**Hydraulic rescue spreader: product brief**

**Who and why**
- Fire crews need a hand-held spreader, driven by their pump, to force car doors, lift wreckage and pull it apart.
- One firefighter carries and works it, in gloves and in any attitude.

**What it must do**
- Push at least 25 kN, 25 mm behind the tips, at every opening.
- Open to at least 450 mm, and start in a 10 mm gap.
- Pull at least 35 kN from wide open, over at least 380 mm of travel.
- Stop when the control is released and hold the full load, even if the hose bursts.
- Need no more than 100 N of hand force on the control.

**Limits**
- Mass: 13.5 kg with oil.
- Locker space: 850 x 230 x 200 mm, closed and capped.
- Life: 3,000 stalls at full pressure.
- Outdoor use in rain and mud, -20 to 55 °C; survives a 1 m drop.

**Must fit**
- Our pump: 72 MPa. Oil must circulate freely while the tool rests.
- Our coaxial hose. The tool half of its coupling has an M27x1.5 stud 12 mm long, a 10 mm supply socket in the middle and return ports round it.
- A half-coupled hose can block the return. That must not endanger the user's hand.
- Our pulling adapters, which have 8 mm hardened pins.
- Seals and bearings in catalogue sizes, so that a workshop can renew them.

**Business**
- 400 a year.
- Works cost: at most €3,000.
- Maker: a machine shop for hydraulic tools, working in small batches. Tooling made for this product may cost €10,000 in all. Two fitters assemble at a bench.

## Design

**What the tips ask of the ram**

The hard case is a stall: full pressure, arms blocked, load 25 mm behind the tips. The push must reach 25 kN at the worst opening, and the arms must bear whatever the ram gives at the best one.

One central ram pushes a crosshead, and four equal links drive the heels of two arms. A ram for each arm would need a second set of seals and something to keep the arms in step. The equal links do that already.

The width limit settles the bore. A 63 mm piston, less the 10 mm tube that passes through it, has 3,039 mm²: 219 kN at 72 MPa. With heels 60 mm from the pivots, that gives 35 kN at the tips when closed, 31 kN at the lowest point in mid-swing and 68 kN open. A 50 mm bore gives 136 kN, so only 19 kN in mid-swing. The heels would have to grow to 78 mm and the cheeks to about 243 mm across, over the 230 mm allowed.

The pull settles the rod. With 40 mm, the closing side has 1,782 mm² and pulls 128 kN, or 39 kN at the adapters with the arms open. A 45 mm rod would leave 32 kN and fail.

A stroke of 74.5 mm turns each arm 75° and opens the tips to 528 mm. The adapter holes sit 170 mm ahead of the pivots and travel 432 mm; at 140 mm they would travel only 374 mm.

**Arms that start in a 10 mm gap**

Each tip is 4.7 mm thick at the nose, so the closed pair enters at 9.4 mm. The inner faces part slightly towards the root so that the tips meet first. Teeth on the backs stop the arms slipping out of the work.

The arms are 42CrMo4 at 44 HRC, 26 mm thick and 30 mm at the tip. They deepen towards the pivot as the bending moment grows, and pockets leave a 4 mm web. The hardest stall is on the very nose, with 35 kN x 187 / 212 = 31 kN. A 3.5 mm nose with its back at 22.5° would see 1,250 MPa at the tooth roots in plain bending alone, and a tip that snaps could drop the load. So the back rises at 26° from the thicker nose, and its teeth are only 0.6 mm deep. The worst root is then 9.6 mm thick and 11.5 mm behind the nose: 6 x 31 kN x 11.5 mm / (30 mm x 9.6² mm²) is 770 MPa. Behind the tip, where the arm is slim, the same stall gives 630 MPa. Tooth roots and pocket corners raise both to an estimated 1,150 MPa, still to be tested, against a yield of about 1,250 MPa.

**Carrying 120 kN at each pivot**

The heel push and the tip load add up to 120 kN on each pivot pin. Each cheek bears half over 22 x 15.35 mm: 178 MPa, against a yield of about 500 MPa for 7075-T6. The edges of the holes see far more, and the cheeks are still too slim for that.

Yoke, barrel and valve body are all 7075-T6. They are bulky because of what they surround, and in steel the same shapes would weigh nearly three times as much. The loaded inside corners are round, because a sharp corner in this alloy would start a crack.

Every joint turns in a bought 22 x 25 x 25 mm bush lined with PTFE fabric. In the last degrees of opening a link pair carries 138 kN, or 250 MPa on the bush. The links are pressed on their pins. The cheeks, 0.9 mm from the pins' ends, back this up, but beyond half opening the heel pins move out ahead of them and rely on the press fit.

**A cylinder with no pipe outside**

The barrel is 98 mm outside. Hoop stress at 72 MPa is 173 MPa in the full wall and 231 MPa at the rear thread relief. The thin spigot behind it would reach 344 MPa alone ahead of its seal, but after 0.04 mm a side it rests against the valve body.

The valve body bulges to 124 mm, which leaves 13 mm of wall outside its thread undercut. With 9 mm the undercut would last an estimated 5,000 stalls, too close to the 3,000 asked. The thicker wall lowers the stress there by about a fifth, even allowing for a sharper notch effect. Life in this alloy rises with at least the fifth power: 5,000 x 1.25⁵ is about 15,000 stalls.

Closing oil has to reach the front of the piston. An outside pipe would be torn off. A drilling in the barrel wall would have to meet another across a screwed joint, whose angle isn't fixed. So a fixed feed tube runs into the hollow rod, and the oil leaves through a cross hole ahead of the piston. This costs 78 mm² of area each way, about 6 kN.

**Holding the load when the hand lets go**

A spool valve always leaks a little, so it can't hold a load. Each chamber gets a ball check close to the cylinder. One pilot piston between the two lifts whichever ball must drain. Its area is 5.8 times that of the ball's seat. Opening against a shut rod side can raise that side to 1.7 times the supply pressure, so the pilot still wins.

Trapped oil can warm up or take a settling load, so each chamber has a bought relief valve at 78 MPa. A third cartridge vents a blocked return at 8 MPa, downwards and away from the hand.

**A control that finds its own middle**

A lever would snag and suits only one hand position. A scalloped ring round the tool's axis can be reached from any side. Twisting it 20° drives the spool 2.5 mm through a cam.

At rest the spool's necks uncover 0.6 to 0.7 mm of the supply and return ports, so the pump circulates and both working lines drain.

Grit could hold the spool open after the hand lets go. A bought strainer with a 0.04 mm mesh is therefore pressed in ahead of it, at the bottom of the block's supply socket. It is 9 mm across, so it doesn't mark the 10 mm bore in which the pressure tube seals.

The centring spring is 2.7 mm wire with about 250 mm working in bending: 185 GPa x 2.61 mm⁴ / 250 mm is 1.9 N m per radian. Wound up by 40° at rest, it gives 1.3 N m there and 2.0 N m at full twist. Friction is estimated at under 1 N m.

**Two places to hold it**

A loop handle clamps round the yoke's neck. Two knobs free it to swing. The opening is 97 mm wide and 39.5 mm high for a glove. The rear grip also carries the return oil. At 8 MPa its thinnest wall sees 36 MPa. Grip, end cap, dust cap, handle and band are all lightly loaded, so they are in cheaper 6061-T6.

**What 400 a year allows**

Forging dies would soon use up the €10,000, so the metal pieces, except the springs, are cut from bar and plate.

- **Arms and crosshead:** milled, hardened, bores ground. Pocket corners take a round cutter.
- **Yoke:** turned, then milled, with slots open to the cutter.
- **Links:** cut from plate, hardened and ground to one thickness.
- **Rod and pins:** turned, hardened and ground; the rod is hard chromed.
- **Barrel:** turned, honed and hard anodised. Valve body: turned and drilled with straight passages, three of them shut by a ball and set screw.
- **Valve block and spool:** hardened, with the spool ground to its own bore.

Coupling, cartridges, strainer, bushes, seals, knobs, balls and screws are bought.

**Order of assembly**

1. Join arms, crosshead and links, slide them into the yoke, and press in the pivot pins.
2. Screw on the barrel. Pass the rod through from behind and screw it into the crosshead.
3. Fill the valve body with its checks and cartridges, add the feed tube, and screw it on.
4. Press the strainer into the valve block, add the spool and bolt the block on. Add spring, ring, pressure tube, grip, end cap and coupling.
5. Fit the dust cap and its tether, then clamp on the handle. Uncap the coupling to fill, bleed and test.

**Check against the brief**

- **Push 25 kN:** met; 31 kN at the lowest, an estimated 29 kN after friction. I rate it at 28 kN.
- **Opening 450 mm, 10 mm gap:** met; 528 mm and 9.4 mm.
- **Pull 35 kN over 380 mm:** travel met, 432 mm. The force is missed: near wide open it is 39 kN, about 37 kN after friction, but it falls to 19.4 kN in mid-travel, the price of a simple linkage. I ask the buyer whether that will do: 35 kN all the way needs nearly twice the closing force, so a bigger piston and a heavier tool.
- **Stop and hold:** the checks provide it once the spring has centred the control; leakage, and that return against real friction, to be tested.
- **Hand force 100 N:** met by estimate; 3 N m at 38 mm radius is 79 N.
- **Mass 13.5 kg:** met as drawn; 12.3 kg dry, about 12.5 kg with oil, before the yoke's extra metal.
- **Locker:** met as drawn; 728 x 208 x 169 mm, though the yoke may widen.
- **Pump, hose, adapters, catalogue seals and bearings:** met; the end cap takes the M27x1.5 stud, a 10 mm tube fits its socket, and 8 mm holes take the adapter pins. The main seals follow ISO 5597 and 7425, the bushes ISO 3547. The pressure at which the pump idles is to be tested.
- **Blocked return:** vented at 8 MPa; to be tested.
- **3,000 stalls:** missed for now. The edges of the yoke's pivot holes yield in the first proof test, and their life is unproved. A crack there could drop the load, so the cheeks need more metal, sized for several times 3,000 stalls. How wide and thick they must be has to be worked out; 1.0 kg and 22 mm of locker width are spare. The valve body's thread undercut is estimated at 15,000, to be tested, because a crack there could burst the tool. The arms' life at their tooth roots and pocket corners has yet to be worked out and tested.
- **Weather and 1 m drop:** to be tested.
- **€3,000, and €10,000 for tooling:** not costed; the maker has to price both before release. Plate and bar instead of dies, 6061-T6 where stress is low, and bought cartridges and bushes help.

Other weak spots: the bushes reach their full 250 MPa rating near full opening, so their wear there needs a test. A stall on one corner of a tip also twists it, which the sums above leave out; that has to be calculated before release, then tested. The spool's narrow gaps need clean oil: the strainer stops grit from the hose, but not finer dirt or wear from the cylinder. Whether the spool still centres in such oil must be tried.

The model that follows doesn't yet have the yoke's extra metal, and that holds up its release, as do the sums and prices still missing; the pull awaits the buyer's answer.

design.py (build123d, millimetres) builds the pieces and their assembly, and ends with product, the parts list, where each made piece names the folder of its shop programs. Its other words: bodies: what moves as one, the first standing still; joins: how the copies of a body hold; joints: a tree, each at 0 in the pose drawn; after: joints that move first; holds_by: the pair that keeps a setting, or hand, or load; flexible: thin and springy; stops: copies that meet at the end of a range; loops: pins that close a linkage; followers: pushed along until they touch; springs: their two ends; cables: drawn only; order: each copy with the way it comes from, and how far; show: about six seconds of the product at work; stands: false if it is held, hung or bolted down; comes_out: pulls right out; window: a spring in windows of both bodies; pushed: stays until it is moved on; yearly: how many are made in a year; spec: the ratings, loads, sizes and flows of such a product; aside: pushed off its place meanwhile; tolerances: datums, sizes and fits that matter, by piece. Part 1 of 2:

FILE: design.py
"""Hydraulic rescue spreader, 72 MPa. Round pieces lie along their own X; the tool's axis is X, with x = 0 at the arm pivots."""
from math import acos, asin, cos, degrees, pi, radians, sin, sqrt, tan

from build123d import *


BAR, SPREAD, STALL = 720, 28000, 35000  # working pressure; rated spreading force and that at a stall, 25 behind the tips
RELIEF_BAR, VENT_BAR = 780, 80  # each chamber spills into the return, and a blocked return into the open

# Arms
PIVOT_Y, SWING = 81, 75
TIP_X, TIP_NOSE, TIP_T, TIP_BACK, TIP_SLOPE = -212, 4.7, 30, -160, 26
ARM_T, BOSS_R, BACK_START, BACK_SLOPE, BLEND_R = 26, 22, (-155, 29), 21, 20
ARM_GAP = 0.6  # the inner faces part towards the root, so that the tips meet first
TOOTH_PITCH, TOOTH_R, TOOTH_DEPTH, BITE_DEPTH = 8, 4.5, 1.2, 0.6
POCKETS, POCKET_RIM, POCKET_DEPTH, POCKET_R, EDGE = ((-155, -94), (-88, -30)), 7, 11, 4.2, 0.8
ROOT_POCKETS = ((-24, -6, 7, 52), (0, 15, 42, 59))  # front, rear, inner and outer edge; under the cheek
SHACKLE, SHACKLE_D = (-170, 10.5), 8
PIN_D, PIVOT_L, PIN_BORE = 22, 62.5, 10

# Linkage
HEEL_R, HEEL_ANGLE, HEEL_BOSS, WAIST_R = 60, 14, 18, 70  # the waist clears the crosshead
BUSH_D, BUSH_L = 25, 25  # ISO 3547
LINK_L, LINK_T, EYE_R, EYE_D = 39, 7.5, 17, 20
CROSS_Y, CROSS_W, CROSS_BOSS, CROSS_L, CROSS_THREAD, CROSS_DEPTH = 28, 35, 15, 42, 27, 19.5
GUSSET_W, GUSSET_ANGLE, GUSSET_R, BOSS_CORNER = 40, 25, 10, 6  # a gusset backs each eye of the crosshead
STEP_R, BOWL_R, UNDERCUT_R, UNDERCUT_DEPTH, UNDERCUT_FLAT = 2.3, 9.5, 3, 0.3, 1.1  # the loaded inside corners of crosshead, yoke, barrel and valve body are round
PLAY, TIGHT, LAP = 0.04, 0.04, 0.005  # on the diameter: pins and spigots; pressed pins; the spool in its bore
CLIP_T, CLIP_SLOT, CLIP_SINK, CLIP_LUG, CLIP_BACK = 1.2, 1.3, 1, 4.2, 2.8  # DIN 471

# Yoke
CHEEK_Z, CHEEK_R, CHEEK_SLOPE, CHEEK_EDGE = 31, 23, 33, 3
CONE_ANGLE, FOOT_R, NECK_X, NECK_D, BODY_D, YOKE_END = 39, 4, 81, 89, 98, 139
RECESS_D, RECESS_Z = 31, 28.5
SLOT_H, SLOT_END = ARM_T + 0.3, 26
ROOM_H, ROOM_R = 43, 8.5
ROOMS = ((122, ROOM_H, -12, 0), (108, ROOM_H, 10, 0), (101, ROOM_H, 63, STEP_R), (96, ROOM_H, 68, STEP_R), (88, ROOM_H, 71, 0))  # width, height, floor and its radius, for the links
BOWLS = ((150, SLOT_H, 36), (70, 36, 78))  # round-bottomed rooms for the heels and the crosshead's gussets
TUNNEL_D, FUNNEL_ANGLE, FUNNEL_R, NOSE_D, YOKE_THREAD, YOKE_FLOOR = 53, 45, 8, 54, 85, 110

# Cylinder; x of the barrel's faces along the tool
BARREL_SEAM = 206
BORE, ROD_D, STROKE = 63, 40, 74.5  # ISO 3320
GLAND_X, GLAND_FACE, BARREL_END, BARREL_THREAD, SPIGOT_X, SPIGOT_D, SPIGOT_SEAL = 100, 141, 241, 90, 230, 78, 233
WIPER, ROD_BAND, OIL_RECESS = (101.5, 4.15, ROD_D + 6), (107.5, 15, ROD_D + 3), (GLAND_FACE - 5, 5, ROD_D + 6)  # x, width, diameter
ROD_SEAL = (125, 8, ROD_D + 10)  # the seal's groove to ISO 5597
PISTON_D, PISTON_L, PISTON_SEAL, PISTON_BAND = BORE - 0.12, 24.5, (5, 6.3, BORE - 15.5), (13, 9.7, BORE - 3)  # the seal's groove to ISO 7425-1
ROD_STUD, STUD_RELIEF, STUD_ROOT, ROD_BORE, ROD_DEPTH = 17, 3, CROSS_THREAD - 2.4, 27, 132
NUT_D, NUT_THREAD, NUT_NOSE, NUT_L, NUT_SEAL, WASHER_T = 29, 32, 7, 18, 1.4, 4  # the gland nut in the piston
TUBE_D, TUBE_BORE, FEED_L, FEED_STUD, SOCKET, SOCKET_SEAL = 10, 4, 105, 6.5, 6.5, 5.2
TUBE_SEAL_D, TUBE_SEAL_W = 14.9, 2.2  # ISO 7425-2
LEAD, LONG_LEAD, LEAD_ANGLE = 0.45, 1.6, 30  # where a small or a large seal enters
GLANDS = {1.5: (1.2, 2.15, 3.15, 4.15), 2: (1.55, 3, 4.15), 3: (2.35, 4.15, 6)}  # O-ring cord: groove depth; width with no, one and two back-up rings

# Valve body; x from its mouth
BULB_D, BULB_X, BULB_R, BULB_FLARE, BULB_FALL, THROAT_D, VALVE_L = 124, 37.5, 20, 21, 45, 89, 88.5  # the bulb backs the thread's undercut
LOCK_X, COVER_D, COVER_Y, COVER_T = 69, 29, 41, 6.5
FLOOR, CROSSING, OUTLET_Y, PILOT_PORT, REGISTER = 35.5, 49, 20, 6.5, 3.5
PASSAGE, PORT, SPOT_D, SPOT_Y = 4, 3, 7, 37
PLUG_PORT, PLUG_BALL, PLUG_SCREW = (5, 9.5, (6, 1, 8)), 4.763, 6  # a set screw presses a ball on the drilling's edge
RELIEF_X, RELIEF_Z, RELIEF_L, VENT_X, VENT_Z, VENT_L = 64, 19, 18, 75, -37, 6  # seats and heads of the cartridges
CARTRIDGE_ROOM, CARTRIDGE_PORT = 16, (7, 10.5, (8, 1, 9))

# Load lock; y from the tool's axis
PILOT_D, PILOT_W, PILOT_NOSE, PILOT_REACH, PILOT_TRAVEL = 12, 6, 3, 14, 2.5
PILOT_SEAL_D, PILOT_SEAL_W = 7.1, 2.2  # ISO 7425-1
SEAT_D, SEAT_Y, SEAT_EDGE, SEAT_END, SEAT_LAND, SEAT_HOLE, CAGE_BORE, BALL_D = 16, 10, 15.5, 23.5, 6.5, 5, 9, 7
PLUG_D, PLUG_THREAD, PLUG_NOSE, PLUG_KEY, WELL_D, WELL_DEPTH = 17, 20, 9.5, 8, 6.4, 8
CHECK_SPRING = dict(wire=0.8, outer=6, active_coils=5, free_length=13.5)

# Control valve; x from the block's front face
FLANGE_D, FLANGE_T, HUB_D, HUB_END, BLOCK_D, BLOCK_LAND, BLOCK_L, BLOCK_SEAL, BLOCK_THREAD = 68, 9, 56, 23.5, 35, 45, 58, 40, 33
RING_SEALS, RING_PLAY = ((FLANGE_D, 5.3), (BLOCK_D, 34.5)), 0.3  # diameter and x of the PTFE rings on which the control ring turns
SCREW_R, SCREW_SEAT, DOWEL_D, DOWEL_L, STOP_R, STOP_ANGLE, NOTCH_W = 26, 4, 3, 14, 30, 250, 4.8
SPOOL_X, SPOOL_D, SPOOL_L, SPOOL_NECK, SPOOL_TRAVEL, CAM_PLAY = 15.5, 10, 62, 6, 2.5, 0.075
SPOOL_LANDS = (1.4, 10.2)  # open centre: at rest the necks lap supply and return, and the pump idles
SPOOL_SEAL, SPOOL_SEAL_ROOT, SPOOL_MOUTH, SPOOL_LEAD = 21.5, 7.4, 26.4, 1  # lightly squeezed; one groove can stand out of the bore while the other O-ring is clear of the ports
WORK_Y, RETURN_Y, RETURN_X, SPILL_Z, SUPPLY_SOCKET = 6, 11.5, 48, 13, 12
STRAINER_D, STRAINER_T, STRAINER_ROOM, STRAINER_HOLE = 9, 3, (7, 0.6), 1.5  # pressed into the bottom of the supply socket; the room on each side of its plate
POCKET_X = SPOOL_X - SPOOL_D / 2 - 1.5  # supply and return run on into the bore's far wall, so that the oil doesn't push the spool aside
BALANCE_Y, BALANCE_W = RETURN_Y + SPOOL_TRAVEL, 0.8  # grooves that lead the oil round the lands
WIRE, COIL_R, COIL_PITCH, COIL_X, KNEE_R, LEG_TIP, PRELOAD = 2.7, 19.7, 2.9, 25.2, 4.05, 29.7, 40  # the centring spring: 1.3 N m at rest, 2 at full twist
ANCHOR_R, ANCHOR_DEPTH, DRIVER_R = HUB_D / 2 - 1.5 * DOWEL_D, 5, 27.2  # its legs straddle one pin of the block and one of the ring

# Control ring, grip and coupling
TWIST, END_PLAY = 20, 0.3
RING_L, RING_D, CROWN_D, CROWN_X, CROWN_R = 34.4, 75, 82, 22, 20
SCALLOPS, SCALLOP_R, SCALLOP_DEPTH, SCALLOP_START = 8, 60, 3, 12
CAM_FLOOR, RING_FLOOR = 17.5, 29
GRIP_D, GRIP_L, COLLAR_T = 55, 67.5, 6
GRIP_BORE, GRIP_THROAT, THROAT_L, GRIP_MOUTH = 39, 28, 3, 7
END_D, GRIP_THREAD, END_SPIGOT, COUPLING_THREAD, COUPLING_STUD = 44, 42, 18, 27, 12
COUPLING_D, COUPLING_L, TETHER_D, FERRULE_L = 36, 47, 1, 12
CAP_D, CAP_L, CAP_RIM_D, CAP_RIM = 39, 66, 42.5, 17
CAP_THREAD, CAP_THREAD_L, CAP_BORE, CAP_WALL = 33, 18, 30, 2.5
SWIVEL_D, SWIVEL_PLAY, SWIVEL_THREAD, SWIVEL_THREAD_L, SWIVEL_SCREW = 3.3, 0.5, 4, 7.5, 6  # the tether's ferrule turns in a pocket; a screw shuts it in and the dirt out

# Carry handle
BAND_D, BAND_W, CLAMP_GAP = 106, 16, 0.6
LOOP_TOP, LOOP_W, LOOP_WIDEST, LEG_R, LEG_T, SHOULDER_R = 107, 111, 82, 62, 7, 22
BELLY_Z, BELLY_R, FINGER_R, ROOT_R = 92.5, 85, 10, 3.5
KNOB_D, KNOB_T, KNOB_REACH, KNOB_SEAT, KNOB_STEM, KNOB_STUD = 29, 7.5, 32, 9, 8, 16


def polar(centre, radius, angle):
    return centre[0] + radius * cos(radians(angle)), centre[1] + radius * sin(radians(angle))


# Places that follow from the sizes
AXIS_Z = BULB_D / 2
PIVOT = (0, PIVOT_Y)
HEEL = polar(PIVOT, HEEL_R, HEEL_ANGLE - 90)
CROSS_X = HEEL[0] + sqrt(LINK_L**2 - (HEEL[1] - CROSS_Y) ** 2)
LINK_Z = ARM_T / 2 + 0.1
PIN_L = 2 * (LINK_Z + LINK_T)
ROD_X, PISTON_X = CROSS_X + CROSS_L, GLAND_FACE + STROKE
ROD_L = PISTON_X - ROD_X
ROD_END, NUT_X = ROD_L + PISTON_L, PISTON_X + PISTON_L - NUT_L
FEED_X = BARREL_SEAM + FLOOR + SOCKET - FEED_L
LOCK_AT = BARREL_SEAM + LOCK_X
BALL_Y = SEAT_EDGE + sqrt(BALL_D**2 - SEAT_HOLE**2) / 2
BALL_LIFT = SEAT_END - sqrt(BALL_D**2 - WELL_D**2) / 2 - BALL_Y
CHECK_SPRING_Y = BALL_Y + sqrt(BALL_D**2 - (CHECK_SPRING["outer"] - 2 * CHECK_SPRING["wire"]) ** 2) / 2
CHECK_FITTED = SEAT_END + WELL_DEPTH - CHECK_SPRING_Y
PLUGS = [(Vector(FLOOR, OUTLET_Y, 0), Vector(1, 0, 0)), (Vector(CROSSING, SPOT_Y, 0), Vector(0, -1, 0)), (Vector(CROSSING, 0, -SPOT_Y), Vector(0, 0, 1))]
PLUG_BALL_DEPTH = PLUG_PORT[1] + (PLUG_PORT[0] - PASSAGE) / 2 / tan(radians(59)) - sqrt(PLUG_BALL**2 - PASSAGE**2) / 2
LEG_Y = (DOWEL_D + WIRE) / 2
KNEE_ANGLE = degrees(asin((KNEE_R - LEG_Y) / (COIL_R + KNEE_R)))
KNEE_Z, COIL_ANGLE = (COIL_R + KNEE_R) * cos(radians(KNEE_ANGLE)), 720 - 2 * KNEE_ANGLE
COIL_L = COIL_PITCH * COIL_ANGLE / 360
STOP = polar((0, 0), STOP_R, STOP_ANGLE)
BLOCK_X, RING_X = BARREL_SEAM + VALVE_L - REGISTER, BARREL_SEAM + VALVE_L + END_PLAY
SPOOL_AT = BLOCK_X + SPOOL_X
RING_STEP, NOTCH_FLOOR = FLANGE_T - REGISTER, DOWEL_L - REGISTER + END_PLAY
GRIP_X = RING_X + RING_L + END_PLAY
GRIP_STOP = BLOCK_X + BLOCK_L - GRIP_X
COUPLING_X = GRIP_X + GRIP_L + COLLAR_T
SUPPLY_X = BLOCK_X + BLOCK_L - SUPPLY_SOCKET + STRAINER_T + 0.3
SUPPLY_L = COUPLING_X - 0.3 - SUPPLY_X
BAND_X, KNOB_Y = NECK_X + FOOT_R * tan(radians(CONE_ANGLE / 2)), (BAND_D + NECK_D) / 4
SCREWS = [polar((0, 0), SCREW_R, a) for a in (45, 135, 225, 315)]
X, Y, Z = Vector(1, 0, 0), Vector(0, 1, 0), Vector(0, 0, 1)
TETHER_X, TETHER_WAY = COUPLING_X + 2, Vector(0.4, -0.35, -0.85).normalized()
FERRULE = Vector(TETHER_X + 2, -17, AXIS_Z - 21)
CAP_FLOOR = COUPLING_X + COUPLING_L + CAP_L - CAP_WALL
CAP_DEPTH = CAP_L - CAP_WALL - FERRULE_L - SWIVEL_PLAY - SWIVEL_SCREW
BASE = (Align.CENTER, Align.CENTER, Align.MIN)


def shaft(d, start, end, mode=Mode.ADD):
    """A plain diameter along X."""
    with Locations(Plane.YZ.offset(start)):
        Cylinder(d / 2, end - start, align=BASE, mode=mode)


def bore(d, start, end):
    shaft(d, start, end, Mode.SUBTRACT)


def make_ring(inner, outer, length, plane=Plane.YZ):
    with BuildPart() as ring:
        with BuildSketch(plane):
            Circle(outer / 2)
            Circle(inner / 2, mode=Mode.SUBTRACT)
        extrude(amount=length)
    return ring.part


def groove(root, start, width, top=200):
    add(Pos(start) * make_ring(root, top, width), mode=Mode.SUBTRACT)


def seal_groove(d, start, cord, backups=0):
    """An O-ring's groove in a shaft that enters a bore of d."""
    groove(d - 2 * GLANDS[cord][0], start, GLANDS[cord][1 + backups])


def rims(*places):
    """The circular edges at (x, diameter)."""
    return [e for e in edges().filter_by(GeomType.CIRCLE) if any(abs(e.arc_center.X - x) + abs(2 * e.radius - d) < 0.01 for x, d in places)]


def corners(*points):
    return [vertices().sort_by_distance(p)[0] for p in points]


def drill(holes):
    """Holes as (mouth, direction, diameter, depth), with the drill's point; a thread follows as (diameter, pitch, depth)."""
    for mouth, way, d, depth, *thread in holes:
        with Locations(Plane(mouth, z_dir=way)):
            Cylinder(d / 2, depth, align=BASE, mode=Mode.SUBTRACT)
            with Locations((0, 0, depth)):
                Cone(d / 2, 0, d / 2 / tan(radians(59)), align=BASE, mode=Mode.SUBTRACT)
            for major, _, length in thread:
                Cylinder(major / 2, length, align=BASE, mode=Mode.SUBTRACT)


def lead_in(d, mouth, way, size=LEAD):
    with Locations(Plane(mouth, z_dir=way)):
        Cone(d / 2 + size, d / 2, size / tan(radians(LEAD_ANGLE)), align=BASE, mode=Mode.SUBTRACT)


def counterbore(d, floor, way):
    with Locations(Plane(floor, z_dir=way)):
        Cylinder(d / 2, BULB_D, align=BASE, mode=Mode.SUBTRACT)


def undercut_bore(d, floor, mouth, throat, radius=UNDERCUT_R, slope=90, flat=UNDERCUT_FLAT):
    """A bore along X that ends in a round undercut; its floor falls to the throat at slope."""
    way, r = (1 if mouth > floor else -1), d / 2 + UNDERCUT_DEPTH
    toe, crest = floor - way * (r - throat / 2) / tan(radians(slope)), floor + way * (radius * tan(radians(slope / 2)) + flat)
    with BuildPart() as cut:
        with BuildSketch():
            Polygon((toe, 0), (toe, throat / 2), (floor, r), (crest, r), (crest + way * UNDERCUT_DEPTH / tan(radians(LEAD_ANGLE)), d / 2), (mouth, d / 2), (mouth, 0), align=None)
            fillet(corners((floor, r)), radius)
        revolve(axis=Axis.X)
    add(cut.part, mode=Mode.SUBTRACT)


def hex_socket(across, start, depth):
    add(Solid.extrude(Plane.YZ.offset(start) * Face(Wire.make_polygon([polar((0, 0), across / sqrt(3), 60 * i) for i in range(6)])), X * depth), mode=Mode.SUBTRACT)


def back_y(x):
    return BACK_START[1] + (x - BACK_START[0]) * tan(radians(BACK_SLOPE))


def arm_outline(teeth=True):
    nose, heel_tangent, near, far = (TIP_X, TIP_NOSE), polar(HEEL, HEEL_BOSS, -76), HEEL_BOSS + WAIST_R, BOSS_R + WAIST_R
    waist = polar(HEEL, near, HEEL_ANGLE + 90 - degrees(acos((near**2 + HEEL_R**2 - far**2) / (2 * near * HEEL_R))))
    shoulder = (TIP_BACK, TIP_NOSE + (TIP_BACK - TIP_X) * tan(radians(TIP_SLOPE)))
    root = (heel_tangent[0] - (heel_tangent[1] - ARM_GAP) / tan(radians(14)), ARM_GAP)
    with BuildSketch() as outline:
        Polygon((TIP_X, 0), root, heel_tangent, HEEL, waist, PIVOT, (0, back_y(0)), BACK_START, shoulder, nose, align=None)
        for centre, r, mode in ((waist, WAIST_R, Mode.SUBTRACT), (PIVOT, BOSS_R, Mode.ADD), (HEEL, HEEL_BOSS, Mode.ADD)):
            with Locations(centre):
                Circle(r, mode=mode)
        fillet(corners((-BOSS_R, back_y(-BOSS_R))), BLEND_R)
        fillet(corners(BACK_START), TOOTH_R)
        rows = [(nose, TIP_SLOPE, 4.5, 7, TOOTH_R - BITE_DEPTH),  # shallow, to spare the tip
                (BACK_START, BACK_SLOPE, 7, 11, TOOTH_R - TOOTH_DEPTH), ((TIP_X, 0), 0, 30, 6, BITE_DEPTH - TOOTH_R)]
        for start, slope, first, count, off in rows * teeth:
            with Locations([polar(polar(start, first + i * TOOTH_PITCH, slope), off, slope + 90) for i in range(count)]):
                Circle(TOOTH_R, mode=Mode.SUBTRACT)
    return outline.sketch


def arm_pockets():
    with BuildSketch() as pockets:
        for front, rear in POCKETS:
            Polygon((front, POCKET_RIM), (rear, POCKET_RIM), (rear, back_y(rear) - POCKET_RIM), (front, back_y(front) - POCKET_RIM), align=None)
        for front, rear, inner, outer in ROOT_POCKETS:
            Polygon((front, inner), (rear, inner), (rear, outer), (front, outer), align=None)
        offset(amount=-POCKET_R, kind=Kind.INTERSECTION)
        offset(amount=POCKET_R)
    return pockets.sketch


def make_arm():
    with BuildPart() as arm:
        extrude(arm_outline(), TIP_T / 2)
        with Locations((TIP_BACK + 1, 0, ARM_T / 2)):
            Box(300, 300, TIP_T, align=(Align.MIN, Align.CENTER, Align.MIN), mode=Mode.SUBTRACT)
        extrude(Pos(Z=ARM_T / 2) * arm_pockets(), -POCKET_DEPTH, mode=Mode.SUBTRACT)
        top = faces().filter_by(Plane.XY).filter_by_position(Axis.Z, ARM_T / 2 - 0.1, ARM_T / 2 + 0.1)[0]
        chamfer([e for w in top.inner_wires() for e in w.edges()], EDGE)
        mirror(about=Plane.XY)
        for place, d in ((PIVOT, BUSH_D), (HEEL, BUSH_D), (SHACKLE, SHACKLE_D)):
            with Locations(place):
                Hole(d / 2)
    return arm.part


def cheek_outline():
    end = polar(polar(PIVOT, CHEEK_R, 90 - CHEEK_SLOPE), 100, -CHEEK_SLOPE)
    with BuildSketch() as outline:
        with BuildLine():
            corner = RadiusArc((-CHEEK_R, PIVOT_Y), polar(PIVOT, CHEEK_R, 90 - CHEEK_SLOPE), CHEEK_R)
            Polyline(corner @ 1, end, (end[0], 0))
            Line((-CHEEK_R, 0), corner @ 0)
            mirror(about=Plane.XZ)
        make_face()
    return outline.sketch


def yoke_blank():
    """The yoke as turned: cone, neck with the handle's seat, and the thread for the barrel."""
    with BuildPart() as blank:
        with BuildSketch():
            cone = NECK_D / 2 + (NECK_X - 2) * tan(radians(CONE_ANGLE))
            Polygon((-CHEEK_R, 0), (YOKE_END, 0), (YOKE_END, NECK_D / 2), (NECK_X, NECK_D / 2), (2, cone), (-CHEEK_R, cone), align=None)
            fillet(corners((NECK_X, NECK_D / 2)), FOOT_R)
        revolve(axis=Axis.X)
        shaft(BODY_D, BAND_X + BAND_W + END_PLAY, YOKE_END)
        bore(TUNNEL_D, ROOMS[-1][2] - 2, YOKE_END)
        undercut_bore(YOKE_THREAD, YOKE_FLOOR, YOKE_END, TUNNEL_D, FUNNEL_R, FUNNEL_ANGLE)
        chamfer(rims((YOKE_END, BODY_D)), 0.4)
    return blank.part


def room_outline(width, height, radius):
    with BuildSketch(Plane.YZ) as outline:
        RectangleRounded(width, height, max(ROOM_R, radius + 0.1))
    return outline.sketch

def room(width, height, floor, radius=BOWL_R):
    with BuildPart() as cut:
        extrude(Pos(floor) * room_outline(width, height, radius), floor + CHEEK_R + 1, -X)
        if radius:
            fillet(faces().sort_by(Axis.X)[-1].edges(), radius)
    return cut.part


def make_yoke():
    with BuildPart() as yoke:
        extrude(cheek_outline(), CHEEK_Z, both=True)
        fillet(edges().filter_by(Plane.XY).filter_by(lambda e: e.center().X < NECK_X), CHEEK_EDGE)
        shaft(2 * BODY_D, NECK_X, YOKE_END)
        fillet(edges().filter_by(Axis.Y).filter_by_position(Axis.X, NECK_X - 0.1, NECK_X + 0.1), STEP_R)
        add(yoke_blank(), mode=Mode.INTERSECT)
        Box(2 * SLOT_END, 300, SLOT_H, mode=Mode.SUBTRACT)
        for sizes in ROOMS + BOWLS:
            add(room(*sizes), mode=Mode.SUBTRACT)
        for side in (1, -1):
            with Locations(Plane((0, 0, side * CHEEK_Z), z_dir=Z * side)), Locations((0, PIVOT_Y), (0, -PIVOT_Y)):
                CounterBoreHole((PIN_D - PLAY - TIGHT) / 2, RECESS_D / 2, CHEEK_Z - RECESS_Z, CHEEK_Z)
    return yoke.part


def make_pivot_pin():
    with BuildPart() as pin:
        shaft(PIN_D - PLAY, -PIVOT_L / 2, PIVOT_L / 2)
        chamfer(edges().filter_by(GeomType.CIRCLE), 0.4)
        for start in (RECESS_Z + 0.1, -RECESS_Z - 0.1 - CLIP_SLOT):
            groove(PIN_D - CLIP_SINK, start, CLIP_SLOT)
        bore(PIN_BORE, -PIVOT_L / 2, PIVOT_L / 2)
    return pin.part

def make_link_pin():
    """Turns in a bush; a link is pressed on against each shoulder."""
    with BuildPart() as pin:
        shaft(EYE_D + TIGHT, -PIN_L / 2, PIN_L / 2)
        chamfer(edges().filter_by(GeomType.CIRCLE), 0.4)
        shaft(PIN_D - PLAY, -LINK_Z, LINK_Z)
        bore(PIN_BORE, -PIN_L / 2, PIN_L / 2)
    return pin.part


def make_link():
    with BuildPart() as link:
        with BuildSketch():
            SlotCenterToCenter(LINK_L, 2 * EYE_R)
            with GridLocations(LINK_L, 0, 2, 1):
                Circle(EYE_D / 2, mode=Mode.SUBTRACT)
        extrude(amount=LINK_T / 2, both=True)
    return link.part


def crosshead_outline():
    tangent = polar((0, CROSS_Y), EYE_R, GUSSET_ANGLE)
    foot = (tangent[0] + (tangent[1] - GUSSET_W / 2) * tan(radians(GUSSET_ANGLE)), GUSSET_W / 2)
    with BuildSketch() as outline:
        Polygon((0, 0), (CROSS_L, 0), (CROSS_L, GUSSET_W / 2), foot, tangent, (0, CROSS_Y), align=None)
        fillet(corners(foot), GUSSET_R)
        mirror(about=Plane.XZ)
        SlotCenterToCenter(2 * CROSS_Y, 2 * EYE_R, rotation=90)
    return outline.sketch


def crosshead_boss():
    with BuildSketch() as boss:
        with Locations((CROSS_BOSS, 0)):
            Rectangle(CROSS_L - CROSS_BOSS, CROSS_W, align=(Align.MIN, Align.CENTER))
        fillet(vertices().group_by(Axis.X)[0], BOSS_CORNER)
    return boss.sketch


def make_crosshead():
    with BuildPart() as head:
        extrude(crosshead_outline(), ARM_T / 2, both=True)
        extrude(crosshead_boss(), CROSS_W / 2, both=True)
        fillet(edges().filter_by(Plane.XY).filter_by(lambda e: abs(e.center().Z) < CROSS_W / 2 - 1 and e.is_interior), STEP_R)
        with GridLocations(0, 2 * CROSS_Y, 1, 2):
            Hole(BUSH_D / 2)
        bore(CROSS_THREAD - 1.5, CROSS_L - CROSS_DEPTH - 2.5, CROSS_L)
        bore(CROSS_THREAD, CROSS_L - CROSS_DEPTH, CROSS_L)
    return head.part


ROD_HOLES = [((ROD_L - 2.7, 0, ROD_D / 2), -Z, 3.5, ROD_D / 2 - 9), *[((ROD_END, 0, z), -X, 5, 5) for z in (23, -23)]]  # oil; a pin spanner


def rod_blank():
    """The hollow rod, in one with its piston."""
    step, r = ROD_END - NUT_L + NUT_NOSE - 0.5, (ROD_D - PLAY) / 2
    with BuildPart() as rod:
        with BuildSketch():
            Polygon((0, 0), (ROD_L, 0), (ROD_L, r), (LONG_LEAD / tan(radians(LEAD_ANGLE)), r), (0, r - LONG_LEAD), align=None)
        revolve(axis=Axis.X)
        shaft(CROSS_THREAD, -ROD_STUD, 0)
        shaft(PISTON_D, ROD_L, ROD_END)
        chamfer(rims((-ROD_STUD, CROSS_THREAD)), 1.2)
        chamfer(rims((ROD_L, PISTON_D)), UNDERCUT_R)  # clears the round end of the barrel's bore
        chamfer(rims((ROD_END, PISTON_D)), 0.5)
        for start, width, root in (PISTON_SEAL, PISTON_BAND):
            groove(root, ROD_L + start, width)
        bore(NUT_D, ROD_END - NUT_L - WASHER_T, ROD_END)
        bore(NUT_THREAD, step, ROD_END)
        bore(NUT_THREAD + 0.5, step, step + 3.15)
        chamfer(rims((step, NUT_D)), 0.7)
        bore(ROD_BORE, ROD_END - ROD_DEPTH, ROD_END)
    return rod.part


def make_rod():
    with BuildPart() as rod:
        add(rod_blank())
        with BuildSketch(), Locations((-STUD_RELIEF / 2, STUD_ROOT / 2 + STUD_RELIEF)):  # a round undercut
            SlotOverall(2 * STUD_RELIEF, STUD_RELIEF, rotation=90)
        revolve(axis=Axis.X, mode=Mode.SUBTRACT)
        drill(ROD_HOLES)
    return rod.part


NUT_HOLES = [((NUT_L, y, 0), -X, 4, 4) for y in (11, -11)]  # for a pin spanner


def make_gland_nut():
    with BuildPart() as nut:
        shaft(NUT_D - PLAY, 0, NUT_NOSE)
        shaft(NUT_THREAD, NUT_NOSE, NUT_L)
        chamfer(rims((NUT_NOSE, NUT_THREAD), (NUT_L, NUT_THREAD)), 1)
        chamfer(rims((0, NUT_D - PLAY)), 0.3)
        seal_groove(NUT_D, NUT_SEAL, 1.5, backups=2)
        bore(TUBE_D + 0.1, 0, NUT_L)
        bore(TUBE_SEAL_D, 0, TUBE_SEAL_W)
        drill(NUT_HOLES)
    return nut.part


def make_gland_washer():
    """Closes the seal's seat in the gland nut."""
    return make_ring(TUBE_D + 0.1, NUT_D - PLAY, WASHER_T)


def make_barrel():
    with BuildPart() as barrel:
        shaft(BODY_D, YOKE_END, BARREL_SEAM)
        shaft(NOSE_D, GLAND_X, YOKE_END)
        shaft(YOKE_THREAD, YOKE_FLOOR + 0.5, YOKE_END)
        shaft(BARREL_THREAD, BARREL_SEAM, SPIGOT_X)
        shaft(SPIGOT_D - 0.08, SPIGOT_X, BARREL_END)
        undercut_bore(BORE, GLAND_FACE, BARREL_END, ROD_D, flat=0.2)  # ends ahead of the piston's seal
        bore(ROD_D + 0.2, GLAND_X, GLAND_FACE)
        chamfer(rims((YOKE_FLOOR + 0.5, YOKE_THREAD), (SPIGOT_X, BARREL_THREAD)), 1.5)
        lead_in(BORE, X * BARREL_END, -X, LONG_LEAD)
        chamfer(rims((YOKE_END, BODY_D), (BARREL_SEAM, BODY_D), (BARREL_END, SPIGOT_D - 0.08)), 0.4)
        groove(YOKE_THREAD - 3, YOKE_END - 4.15, 4.15)
        groove(BARREL_THREAD - 3, BARREL_SEAM, 4.15)
        seal_groove(SPIGOT_D, SPIGOT_SEAL, 3, backups=1)
        for start, width, d in (WIPER, ROD_BAND, ROD_SEAL, OIL_RECESS):
            bore(d, start, start + width)
    return barrel.part.translate(-X * GLAND_X, transform=True)


def make_feed_tube():
    with BuildPart() as tube:
        shaft(TUBE_D - PLAY, 0, FEED_L)
        shaft(8, FEED_L, FEED_L + FEED_STUD)
        chamfer(rims((0, TUBE_D - PLAY), (FEED_L + FEED_STUD, 8)), 0.7)
        groove(6.6, FEED_L, 1.6)
        seal_groove(TUBE_D, FEED_L - SOCKET_SEAL, 1.5, backups=2)
        bore(TUBE_BORE, 0, FEED_L + FEED_STUD)
        hex_socket(TUBE_BORE, 0, 5)
    return tube.part


def valve_body_blank():
    crest, flare, fall = (BULB_X, BULB_D / 2 - BULB_R), 90 + BULB_FLARE, 90 - BULB_FALL
    rise, drop = polar(crest, BULB_R, flare), polar(crest, BULB_R, fall)
    foot = (drop[0] + (drop[1] - THROAT_D / 2) / tan(radians(BULB_FALL)), THROAT_D / 2)
    with BuildPart() as blank:
        with BuildSketch():
            with BuildLine():
                Polyline(drop, foot, (VALVE_L, THROAT_D / 2), (VALVE_L, 0), (0, 0), (0, BODY_D / 2), rise)
                RadiusArc(rise, drop, BULB_R)
            make_face()
            fillet(corners(foot), 8)
            fillet(corners((VALVE_L, THROAT_D / 2)), 2)
        revolve(axis=Axis.X)
        step = SPIGOT_X - BARREL_SEAM + 1
        undercut_bore(BARREL_THREAD, step, 0, SPIGOT_D)
        bore(SPIGOT_D, 0, FLOOR)
        bore(FLANGE_D + 0.25, VALVE_L - REGISTER, VALVE_L)
        chamfer(rims((step, SPIGOT_D)), 1)
    return blank.part


BODY_HOLES = [
    ((FLOOR, 0, 0), X, 7, CROSSING - FLOOR + 3, (8, 1, SOCKET + FEED_STUD + 2)),  # feed tube
    *[((FLOOR, y, 0), X, PASSAGE, LOCK_X - FLOOR - 5) for y in (OUTLET_Y, -OUTLET_Y)],  # from the checks to the cylinder
    *[(mouth, way, PASSAGE, SPOT_Y - 2.5) for mouth, way in PLUGS[1:]],  # from the feed tube to the closing check and its relief valve
    *[(mouth, way, *PLUG_PORT) for mouth, way in PLUGS],
    *[((RELIEF_X, 0, z), -X, PORT, RELIEF_X - x + 1) for x, z in ((FLOOR, RELIEF_Z), (CROSSING, -RELIEF_Z))],  # from each chamber to its relief valve
    *[((RELIEF_X, 0, z), -X, *CARTRIDGE_PORT) for z in (RELIEF_Z, -RELIEF_Z)],
    ((VENT_X, 0, VENT_Z), Z, 7, 15, (8, 1, 13)),  # from the return to the safety valve
    *[((VALVE_L - REGISTER, y, 0), -X, PORT, VALVE_L - REGISTER - LOCK_X - 3) for y in (PILOT_PORT, -PILOT_PORT)],
    *[((VALVE_L - REGISTER, y, z), -X, 4.2, 16, (5, 0.8, 13.5)) for y, z in SCREWS]]
LOCK_STEPS = ((SEAT_D, SEAT_Y), (PLUG_D, SEAT_Y + SEAT_LAND), (PLUG_THREAD - 1.5, SEAT_END + 5.7), (PLUG_THREAD, SEAT_END + 8), (COVER_D, COVER_Y))  # diameter, floor
LOCK_LEADS = [(d, floor) for d, (_, floor) in zip((PILOT_D, SEAT_D, PLUG_D), LOCK_STEPS)]
PORT_SEAL_D, SPILL_SEAL_D, PORT_SEAL_DEPTH = 9.6, 20.1, 1.15


def make_valve_body():
    with BuildPart() as body:
        add(valve_body_blank())
        bore(TUBE_D, FLOOR, FLOOR + SOCKET)
        lead_in(TUBE_D, X * FLOOR, X)
        with Locations(Plane((LOCK_X, 0, 0), x_dir=Z, z_dir=Y)):
            Hole(PILOT_D / 2)
        for side in (1, -1):
            for d, floor in LOCK_STEPS:
                with Locations(Plane((LOCK_X, side * floor, 0), x_dir=Z, z_dir=Y * side)):
                    Cylinder(d / 2, BULB_D, align=BASE, mode=Mode.SUBTRACT)
            for d, mouth in LOCK_LEADS:
                lead_in(d, (LOCK_X, side * mouth, 0), Y * -side)
            counterbore(PORT_SEAL_D, (VALVE_L - REGISTER - PORT_SEAL_DEPTH, side * PILOT_PORT, 0), X)
            counterbore(SPILL_SEAL_D, (VALVE_L - REGISTER - PORT_SEAL_DEPTH, 0, side * RELIEF_Z), X)
            counterbore(CARTRIDGE_ROOM, (RELIEF_X, 0, side * RELIEF_Z), X)
        counterbore(CARTRIDGE_ROOM, (VENT_X, 0, VENT_Z), -Z)
        for mouth, way in PLUGS[1:]:
            counterbore(SPOT_D, mouth, -way)
        drill(BODY_HOLES)
    return body.part


def make_pilot_piston():
    with BuildPart() as pilot:
        shaft(PILOT_NOSE, -PILOT_REACH, PILOT_REACH)
        shaft(PILOT_D - PLAY, -PILOT_W / 2, PILOT_W / 2)
        chamfer(edges().filter_by(GeomType.CIRCLE).filter_by(lambda e: e.radius > PILOT_NOSE), 0.3)
        groove(PILOT_SEAL_D, -PILOT_SEAL_W / 2, PILOT_SEAL_W)
    return pilot.part


SEAT_NOSE, SEAT_SEAL = PILOT_W / 2 + PILOT_TRAVEL - SEAT_Y, 1.6
SEAT_HOLES = [((SEAT_NOSE / 2, 0, 4), -Z, 2.5, 9), ((OUTLET_Y - SEAT_Y, 0, PILOT_D / 2), -Z, PORT, PILOT_D + 1)]


def make_check_seat():
    with BuildPart() as seat:
        shaft(8, SEAT_NOSE, 0)
        shaft(SEAT_D - PLAY, 0, SEAT_LAND)
        shaft(PILOT_D, 0, SEAT_END - SEAT_Y)
        chamfer(rims((0, SEAT_D - PLAY)), 0.3)
        seal_groove(SEAT_D, SEAT_SEAL, 1.5, backups=1)
        bore(SEAT_HOLE, SEAT_NOSE, SEAT_END)
        bore(CAGE_BORE, SEAT_EDGE - SEAT_Y, SEAT_END)
        drill(SEAT_HOLES)
    return seat.part


PLUG_L, PLUG_SEAL, KEY_DEPTH, UNDERCUT = COVER_Y - SEAT_END, 1.2, 4.5, 1.6
STEM_L, STEM_BORE, STEM_SLOT, BARB, PRY_D, PRY_T = 5.9, 6.5, 1.6, 0.3, 25, 2.2  # of the cover


def make_lock_plug():
    with BuildPart() as plug:
        shaft(PLUG_D - PLAY, 0, PLUG_NOSE)
        shaft(PLUG_THREAD, PLUG_NOSE, PLUG_L)
        chamfer(rims((PLUG_NOSE, PLUG_THREAD), (PLUG_L, PLUG_THREAD)), 1)
        chamfer(rims((0, PLUG_D - PLAY)), 0.3)
        seal_groove(PLUG_D, PLUG_SEAL, 1.5, backups=1)
        bore(WELL_D, 0, WELL_DEPTH)
        bore(PLUG_KEY, PLUG_L - KEY_DEPTH - UNDERCUT - 0.2, PLUG_L)
        bore(PLUG_KEY + 2, PLUG_L - KEY_DEPTH - UNDERCUT, PLUG_L - KEY_DEPTH)  # takes the cover's barb
        hex_socket(PLUG_KEY, PLUG_L - KEY_DEPTH, KEY_DEPTH)
    return plug.part


def lock_cover_blank():
    with BuildPart() as cover:
        shaft(COVER_D - 0.2, PRY_T, COVER_T)
        fillet(rims((COVER_T, COVER_D - 0.2)), 1)
        shaft(PRY_D, 0, PRY_T)  # a blade goes under the rim
        shaft(PLUG_KEY + 2 * BARB, -STEM_L, 0)  # the stem snaps into the plug's hexagon
        chamfer(rims((-STEM_L, PLUG_KEY + 2 * BARB)), 0.6)
        groove(PLUG_KEY - 0.1, -KEY_DEPTH, KEY_DEPTH)
        bore(STEM_BORE, -STEM_L, 0)
    return cover.part


def make_lock_cover():
    with BuildPart() as cover:
        add(lock_cover_blank())
        chamfer(rims((-KEY_DEPTH, PLUG_KEY + 2 * BARB)), BARB)
        with BuildSketch(Plane.YZ):  # four fingers
            Rectangle(PRY_D, STEM_SLOT)
            Rectangle(STEM_SLOT, PRY_D)
        extrude(amount=-STEM_L, mode=Mode.SUBTRACT)
    return cover.part


def valve_block_blank():
    with BuildPart() as blank:
        shaft(FLANGE_D, 0, FLANGE_T)
        shaft(HUB_D, 0, HUB_END)
        shaft(BLOCK_D - 0.08, 0, BLOCK_LAND)
        shaft(BLOCK_THREAD, 0, BLOCK_L)
        chamfer(rims((0, FLANGE_D), (FLANGE_T, FLANGE_D)), 0.4)
        chamfer(rims((BLOCK_L, BLOCK_THREAD)), 1)
        for d, start in RING_SEALS:
            seal_groove(d, start, 1.5)
        seal_groove(BLOCK_D, BLOCK_SEAL, 2)
        groove(BLOCK_THREAD - 2.2, BLOCK_LAND, 3)
    return blank.part


BLOCK_HOLES = [
    ((BLOCK_L - SUPPLY_SOCKET, 0, 0), -X, PASSAGE, BLOCK_L - SUPPLY_SOCKET - POCKET_X),  # supply
    *[((x, y, 0), -X, d, x - floor) for d, x, floor in ((4.5, BLOCK_L, RETURN_X), (PASSAGE, RETURN_X, POCKET_X)) for y in (RETURN_Y, -RETURN_Y)],  # return
    *[((0, y, 0), X, PORT, SPOOL_X - 3) for y in (WORK_Y, -WORK_Y)],  # working ports
    *[((BLOCK_L, 0, z), -X, PASSAGE, BLOCK_L - HUB_END + 4) for z in (RETURN_Y, -RETURN_Y)],  # from the relief valves to the return
    *[((0, 0, z), X, PASSAGE, HUB_END) for z in (SPILL_Z, -SPILL_Z)]]
BLOCK_DOWELS = [((0, *STOP), X, DOWEL_D - 0.02, FLANGE_T + 1), ((HUB_END, 0, ANCHOR_R), -X, DOWEL_D - 0.02, ANCHOR_DEPTH + 1.5)]


def make_valve_block():
    with BuildPart() as block:
        add(valve_block_blank())
        bore(STRAINER_D - 0.02, BLOCK_L - SUPPLY_SOCKET, BLOCK_L)
        bore(TUBE_D, BLOCK_L - SUPPLY_SOCKET + STRAINER_T, BLOCK_L)
        lead_in(TUBE_D, X * BLOCK_L, -X)
        with Locations(Plane((SPOOL_X, 0, 0), z_dir=Y)):
            Hole(SPOOL_D / 2)
        for side in (1, -1):
            lead_in(SPOOL_D, (SPOOL_X, side * (SPOOL_MOUTH + SPOOL_LEAD / tan(radians(LEAD_ANGLE))), 0), Y * -side, SPOOL_LEAD)
        drill(BLOCK_HOLES + BLOCK_DOWELS)
        with Locations([Plane((HUB_END, y, z), z_dir=X) for y, z in SCREWS]):
            CounterBoreHole(5.5 / 2, 9 / 2, HUB_END - SCREW_SEAT, HUB_END)
    return block.part


def make_spool(d=SPOOL_D - LAP):
    r, reach = d / 2, (SPOOL_L - d) / 2
    with BuildPart() as spool:
        with BuildSketch():
            SlotCenterToCenter(2 * reach, 2 * r)
            split(bisect_by=Plane.ZX)
        revolve(axis=Axis.X)
        for start, end in (SPOOL_LANDS, (-SPOOL_LANDS[1], -SPOOL_LANDS[0])):
            groove(SPOOL_NECK, start, end - start)
        for start in (SPOOL_SEAL, -SPOOL_SEAL - GLANDS[1.5][1]):
            groove(SPOOL_SEAL_ROOT, start, GLANDS[1.5][1])
        for middle in (-BALANCE_Y, BALANCE_Y):
            groove(SPOOL_D - BALANCE_W, middle - BALANCE_W / 2, BALANCE_W)
    return spool.part

def make_centring_spring():
    """Two turns with crossed legs: a twist either way parts the legs and winds it tighter."""
    coil = Plane.YZ.rotated((90 + KNEE_ANGLE, 0, 0)) * Edge.make_helix(COIL_PITCH, COIL_L, COIL_R)
    with BuildPart() as spring:
        with BuildLine():
            add(coil)
            for x, y, end in ((0, LEG_Y, coil @ 0), (COIL_L, -LEG_Y, coil @ 1)):
                Line((x, y, LEG_TIP), (x, y, KNEE_Z))
                TangentArc((x, y, KNEE_Z), end, tangent=-Z)
        with BuildSketch(Plane((0, LEG_Y, LEG_TIP))):
            Circle(WIRE / 2)
        sweep()
    return spring.part


def arc_slot(r, angle, half, width):
    with BuildSketch() as slot:
        SlotArc(Edge.make_three_point_arc(*[polar((0, 0), r, angle + a) for a in (-half, 0, half)]), width)
    return slot.sketch


def cam_outline():
    """The ring's cam: a spiral for each end of the spool."""
    spool, over = (SPOOL_L - SPOOL_D) / 2, 1.1
    with BuildSketch() as cam:
        for angle, side in ((0, 1), (180, -1)):
            SlotArc(Edge.make_three_point_arc(*[polar((0, 0), spool - side * t * SPOOL_TRAVEL, angle + t * TWIST) for t in (-over, 0, over)]), SPOOL_D + 2 * CAM_PLAY)
    return cam.sketch


def stop_notch():
    return arc_slot(STOP_R, STOP_ANGLE, TWIST - degrees((NOTCH_W - DOWEL_D) / 2 / STOP_R), NOTCH_W)


def leg_room():
    return arc_slot(DRIVER_R, 90, TWIST + 6, 9)


def control_ring_blank():
    with BuildPart() as blank:
        with BuildSketch():
            with Locations((CROWN_X, CROWN_D / 2 - CROWN_R)):
                Circle(CROWN_R)
            Rectangle(CROWN_X, RING_D / 2, align=Align.MIN)
            Rectangle(RING_L, CROWN_D / 2 - CROWN_R, align=Align.MIN)
            Rectangle(RING_L, CROWN_D, align=Align.MIN, mode=Mode.INTERSECT)
            fillet(corners((CROWN_X / 2, RING_D / 2)), 10)
            fillet(corners((RING_L, RING_D / 2)), 2)
        revolve(axis=Axis.X)
        bore(FLANGE_D + RING_PLAY, 0, RING_STEP)
        bore(HUB_D + 0.6, 0, RING_FLOOR)
        bore(BLOCK_D + RING_PLAY, 0, RING_L)
        chamfer(rims((0, FLANGE_D + RING_PLAY), (RING_FLOOR, BLOCK_D + RING_PLAY)), 0.5)
    return blank.part


DRIVER_HOLE = ((RING_L, 0, DRIVER_R), -X, DOWEL_D - 0.02, RING_L - RING_FLOOR + 1.5)

def make_control_ring():
    with BuildPart() as ring:
        add(control_ring_blank())
        with BuildSketch(Plane.YZ):
            with PolarLocations(CROWN_D / 2 - SCALLOP_DEPTH + SCALLOP_R, SCALLOPS, -SCALLOP_START):
                Circle(SCALLOP_R)
        extrude(amount=RING_L, mode=Mode.SUBTRACT)
        for outline, floor in ((cam_outline(), CAM_FLOOR), (stop_notch(), NOTCH_FLOOR), (leg_room(), RING_FLOOR)):
            extrude(Plane.YZ * outline, floor, X, mode=Mode.SUBTRACT)
        drill([DRIVER_HOLE])
    return ring.part


def make_grip():
    with BuildPart() as grip:
        shaft(GRIP_D, 0, GRIP_L)
        chamfer(edges().filter_by(GeomType.CIRCLE), 0.5)
        bore(GRIP_THROAT, 0, GRIP_L)
        bore(GRIP_BORE, GRIP_STOP + THROAT_L, GRIP_L)
        for end, way, d, major in ((0, 1, BLOCK_D, BLOCK_THREAD), (GRIP_L, -1, END_D, GRIP_THREAD)):
            for size, a, b in ((major, 0, GRIP_STOP), (major + 0.5, GRIP_STOP - 3.15, GRIP_STOP), (d, 0, GRIP_MOUTH)):
                bore(size, *sorted((end + way * a, end + way * b)))
            lead_in(d, X * end, X * way, 0.6)
    return grip.part


END_SEAL, FACE_SEAL = -4.7, 32.2


def make_end_cap():
    with BuildPart() as cap:
        shaft(GRIP_D, 0, COLLAR_T)
        shaft(END_D - 0.08, 0.5 - GRIP_MOUTH, 0)  # spigot and threads
        shaft(GRIP_THREAD, -END_SPIGOT, 0)
        chamfer(rims((-END_SPIGOT, GRIP_THREAD), (COLLAR_T, GRIP_D)), 1)
        seal_groove(END_D, END_SEAL, 2)
        groove(GRIP_THREAD - 2.2, -2.5 - GRIP_MOUTH, 3)
        bore(COUPLING_THREAD, -END_SPIGOT, COLLAR_T)
        bore(FACE_SEAL, COLLAR_T - GLANDS[2][0], COLLAR_T)
    return cap.part


SUPPLY_SEAL = 3


def make_pressure_tube():
    with BuildPart() as tube:
        shaft(TUBE_D - PLAY, 0, SUPPLY_L)
        chamfer(edges().filter_by(GeomType.CIRCLE), 0.9)
        for start in (SUPPLY_SEAL, SUPPLY_L - SUPPLY_SEAL - GLANDS[1.5][2]):
            seal_groove(TUBE_D, start, 1.5, backups=1)
        bore(TUBE_BORE, 0, SUPPLY_L)
    return tube.part


def make_dust_cap():
    with BuildPart() as cap:
        shaft(CAP_D, 0, CAP_L)
        shaft(CAP_RIM_D, CAP_L - CAP_RIM, CAP_L)
        fillet(rims((CAP_L, CAP_RIM_D)), 2)
        chamfer(rims((0, CAP_D), (CAP_L - CAP_RIM, CAP_RIM_D)), 0.6)
        bore(CAP_BORE, 0, CAP_DEPTH)
        bore(CAP_THREAD, 0, CAP_THREAD_L)
        bore(CAP_THREAD + 0.5, CAP_THREAD_L - 3.15, CAP_THREAD_L)
        bore(SWIVEL_THREAD, 0, CAP_DEPTH + SWIVEL_THREAD_L)
        bore(SWIVEL_D, 0, CAP_L - CAP_WALL)
        bore(1.5, 0, CAP_L)  # for the tether
    return cap.part


def handle_outline():
    side = LEG_R - LOOP_W / 2
    with BuildSketch() as loop:
        for y, mode in ((side, Mode.ADD), (-side, Mode.INTERSECT)):
            with Locations((y, LOOP_WIDEST)):
                Circle(LEG_R, mode=mode)
        Rectangle(2 * LOOP_W, 2 * LOOP_TOP, mode=Mode.INTERSECT)
        fillet(vertices().group_by(Axis.Y)[-1], SHOULDER_R)
        Circle(BAND_D / 2)
        fillet(corners((BAND_D / 3, BAND_D / 3), (-BAND_D / 3, BAND_D / 3)), ROOT_R)
        with BuildSketch(mode=Mode.SUBTRACT):
            for y, mode in ((side, Mode.ADD), (-side, Mode.INTERSECT)):
                with Locations((y, LOOP_WIDEST)):
                    Circle(LEG_R - LEG_T, mode=mode)
            with Locations((0, BELLY_Z + BELLY_R)):
                Circle(BELLY_R, mode=Mode.SUBTRACT)
            Circle(BAND_D / 2, mode=Mode.SUBTRACT)
            fillet(corners((LOOP_W / 2, LOOP_TOP), (-LOOP_W / 2, LOOP_TOP)), FINGER_R)
            fillet(corners((BAND_D / 4, BAND_D / 3), (-BAND_D / 4, BAND_D / 3)), ROOT_R)
    return loop.sketch


def clamp_half(outline):
    """Half of the clamp round the yoke's neck, lying flat."""
    with BuildPart() as half:
        extrude(outline, BAND_W)
        chamfer(edges().filter_by(Plane.XY), EDGE)
        Hole(NECK_D / 2)
        split(bisect_by=Plane.ZX.offset(CLAMP_GAP / 2))
    return half.part


HANDLE_HOLES = [((x, CLAMP_GAP / 2, BAND_W / 2), Y, 4.2, 10.5, (5, 0.8, 8.5)) for x in (KNOB_Y, -KNOB_Y)]


def make_handle():
    with BuildPart() as handle:
        add(clamp_half(handle_outline()))
        drill(HANDLE_HOLES)
    return handle.part


def make_band():
    blank = clamp_half(Circle(BAND_D / 2))
    with BuildPart() as band:
        add(blank)
        with Locations([Plane((x, BAND_D / 2, BAND_W / 2), z_dir=Y) for x in (KNOB_Y, -KNOB_Y)]):
            CounterBoreHole(5.5 / 2, (KNOB_STEM + 0.6) / 2, BAND_D / 2 - KNOB_SEAT, BAND_D)
    return band.part


def make_spring(spring, length):
    return make_ring(spring["outer"] - 2 * spring["wire"], spring["outer"], length, Plane.XY)


# Bought parts
def make_knob():
    with BuildPart() as knob:
        with BuildSketch(Plane.XY.offset(KNOB_REACH)):
            Circle(KNOB_D / 2)
            with PolarLocations(KNOB_D / 2 + 3.5, 6):
                Circle(6, mode=Mode.SUBTRACT)
            fillet(vertices(), 2)
        extrude(amount=KNOB_T)
        chamfer(edges().filter_by(Plane.XY), 1)
        for d, start, end in ((5, -KNOB_STUD, 0), (KNOB_STEM, 0, KNOB_REACH), (15, KNOB_REACH - 5, KNOB_REACH)):
            with Locations((0, 0, start)):
                Cylinder(d / 2, end - start, align=BASE)
    return knob.part


def make_coupling():
    """Tool half of the coaxial coupling: supply in the middle, return round it."""
    with BuildPart() as coupling:
        with BuildSketch(Plane.YZ.offset(12)):
            RegularPolygon(18.5, 6, major_radius=False, rotation=10)
        extrude(amount=9)
        for d, start, end in ((COUPLING_THREAD, -COUPLING_STUD, 0), (COUPLING_D, 0, 4), (43, 4, 12), (COUPLING_D, 12, COUPLING_L), (CAP_THREAD, COUPLING_L, COUPLING_L + 13), (28, COUPLING_L, COUPLING_L + 40)):
            shaft(d, start, end)
        chamfer(rims((4, 43), (COUPLING_L + 40, 28)), 1)
        bore(TUBE_D, -COUPLING_STUD, 0)
        drill([((-COUPLING_STUD, y, 0), X, PASSAGE, COUPLING_STUD + COUPLING_L + 36) for y in (0, 9, -9)])
    return coupling.part


def make_cartridge(length):
    with BuildPart() as valve:
        with BuildSketch(Plane.YZ):
            RegularPolygon(5, 6, major_radius=False)
        extrude(amount=length)
        shaft(11.5, 0, 2)
        shaft(8, -8.5, 0)
        bore(2, -8.5, -2)
    return valve.part


def make_strainer():
    """The plate that backs the mesh; the mesh itself isn't drawn."""
    d, depth = STRAINER_ROOM
    with BuildPart() as strainer:
        shaft(STRAINER_D, 0, STRAINER_T)
        bore(d, 0, depth)
        bore(d, STRAINER_T - depth, STRAINER_T)
        drill([((0, *place), X, STRAINER_HOLE, STRAINER_T) for place in [(0, 0), *[polar((0, 0), 2.4, 60 * i) for i in range(6)]]])
    return strainer.part


def make_circlip():
    inner, lug, back = (PIN_D - CLIP_SINK) / 2, CLIP_LUG, CLIP_BACK
    with BuildPart() as clip:
        with BuildSketch():
            with Locations((0, 0.2 * back)):
                Circle(inner + 0.8 * back)
            Rectangle(11.6, inner + lug, align=(Align.CENTER, Align.MAX))
            Circle(inner + lug, mode=Mode.INTERSECT)
            Circle(inner, mode=Mode.SUBTRACT)
            Rectangle(3.6, PIN_D, align=(Align.CENTER, Align.MAX), mode=Mode.SUBTRACT)
            with Locations([(x, -sqrt((inner + lug - 2) ** 2 - x**2)) for x in (3.8, -3.8)]):
                Circle(1, mode=Mode.SUBTRACT)
        extrude(amount=CLIP_T)
    return clip.part


def make_screw(d, length, head, key):  # ISO 4762
    with BuildPart() as screw:
        shaft(d, -length, 0)
        shaft(head, 0, d)
        hex_socket(key, d / 2, d / 2)
    return screw.part.rotate(Axis.Y, -90, transform=True)


def make_set_screw():
    with BuildPart() as screw:
        shaft(6, 0, PLUG_SCREW)
        chamfer(rims((PLUG_SCREW, 6)), 0.6)
        hex_socket(3, 0, 2.3)
    return screw.part.rotate(Axis.Y, 90, transform=True)


def make_crowned_seal(inner, outer, width):
    with BuildPart() as ring:
        add(make_ring(inner, outer, width))
        chamfer(edges().filter_by(GeomType.CIRCLE), min(width / 3, (outer - inner) / 5))
    return ring.part


def make_rod_seal():
    """A U-cup, open towards the oil."""
    r, w = (ROD_D - PLAY) / 2, (ROD_SEAL[2] - ROD_D + PLAY) / 2
    with BuildPart() as cup:
        with BuildSketch():
            Polygon(*[(x, r + f * w) for x, f in ((0, 0.05), (5.7, -0.1), (7, 0.05), (7, 0.25), (3, 0.5), (7, 0.75), (7, 0.95), (5.7, 1.1), (0, 0.95))], align=None)
        revolve(axis=Axis.X)
    return cup.part


def split_ring(inner, outer, length):
    return make_ring(inner, outer, length) - Box(3 * length, 0.5, outer, align=BASE)
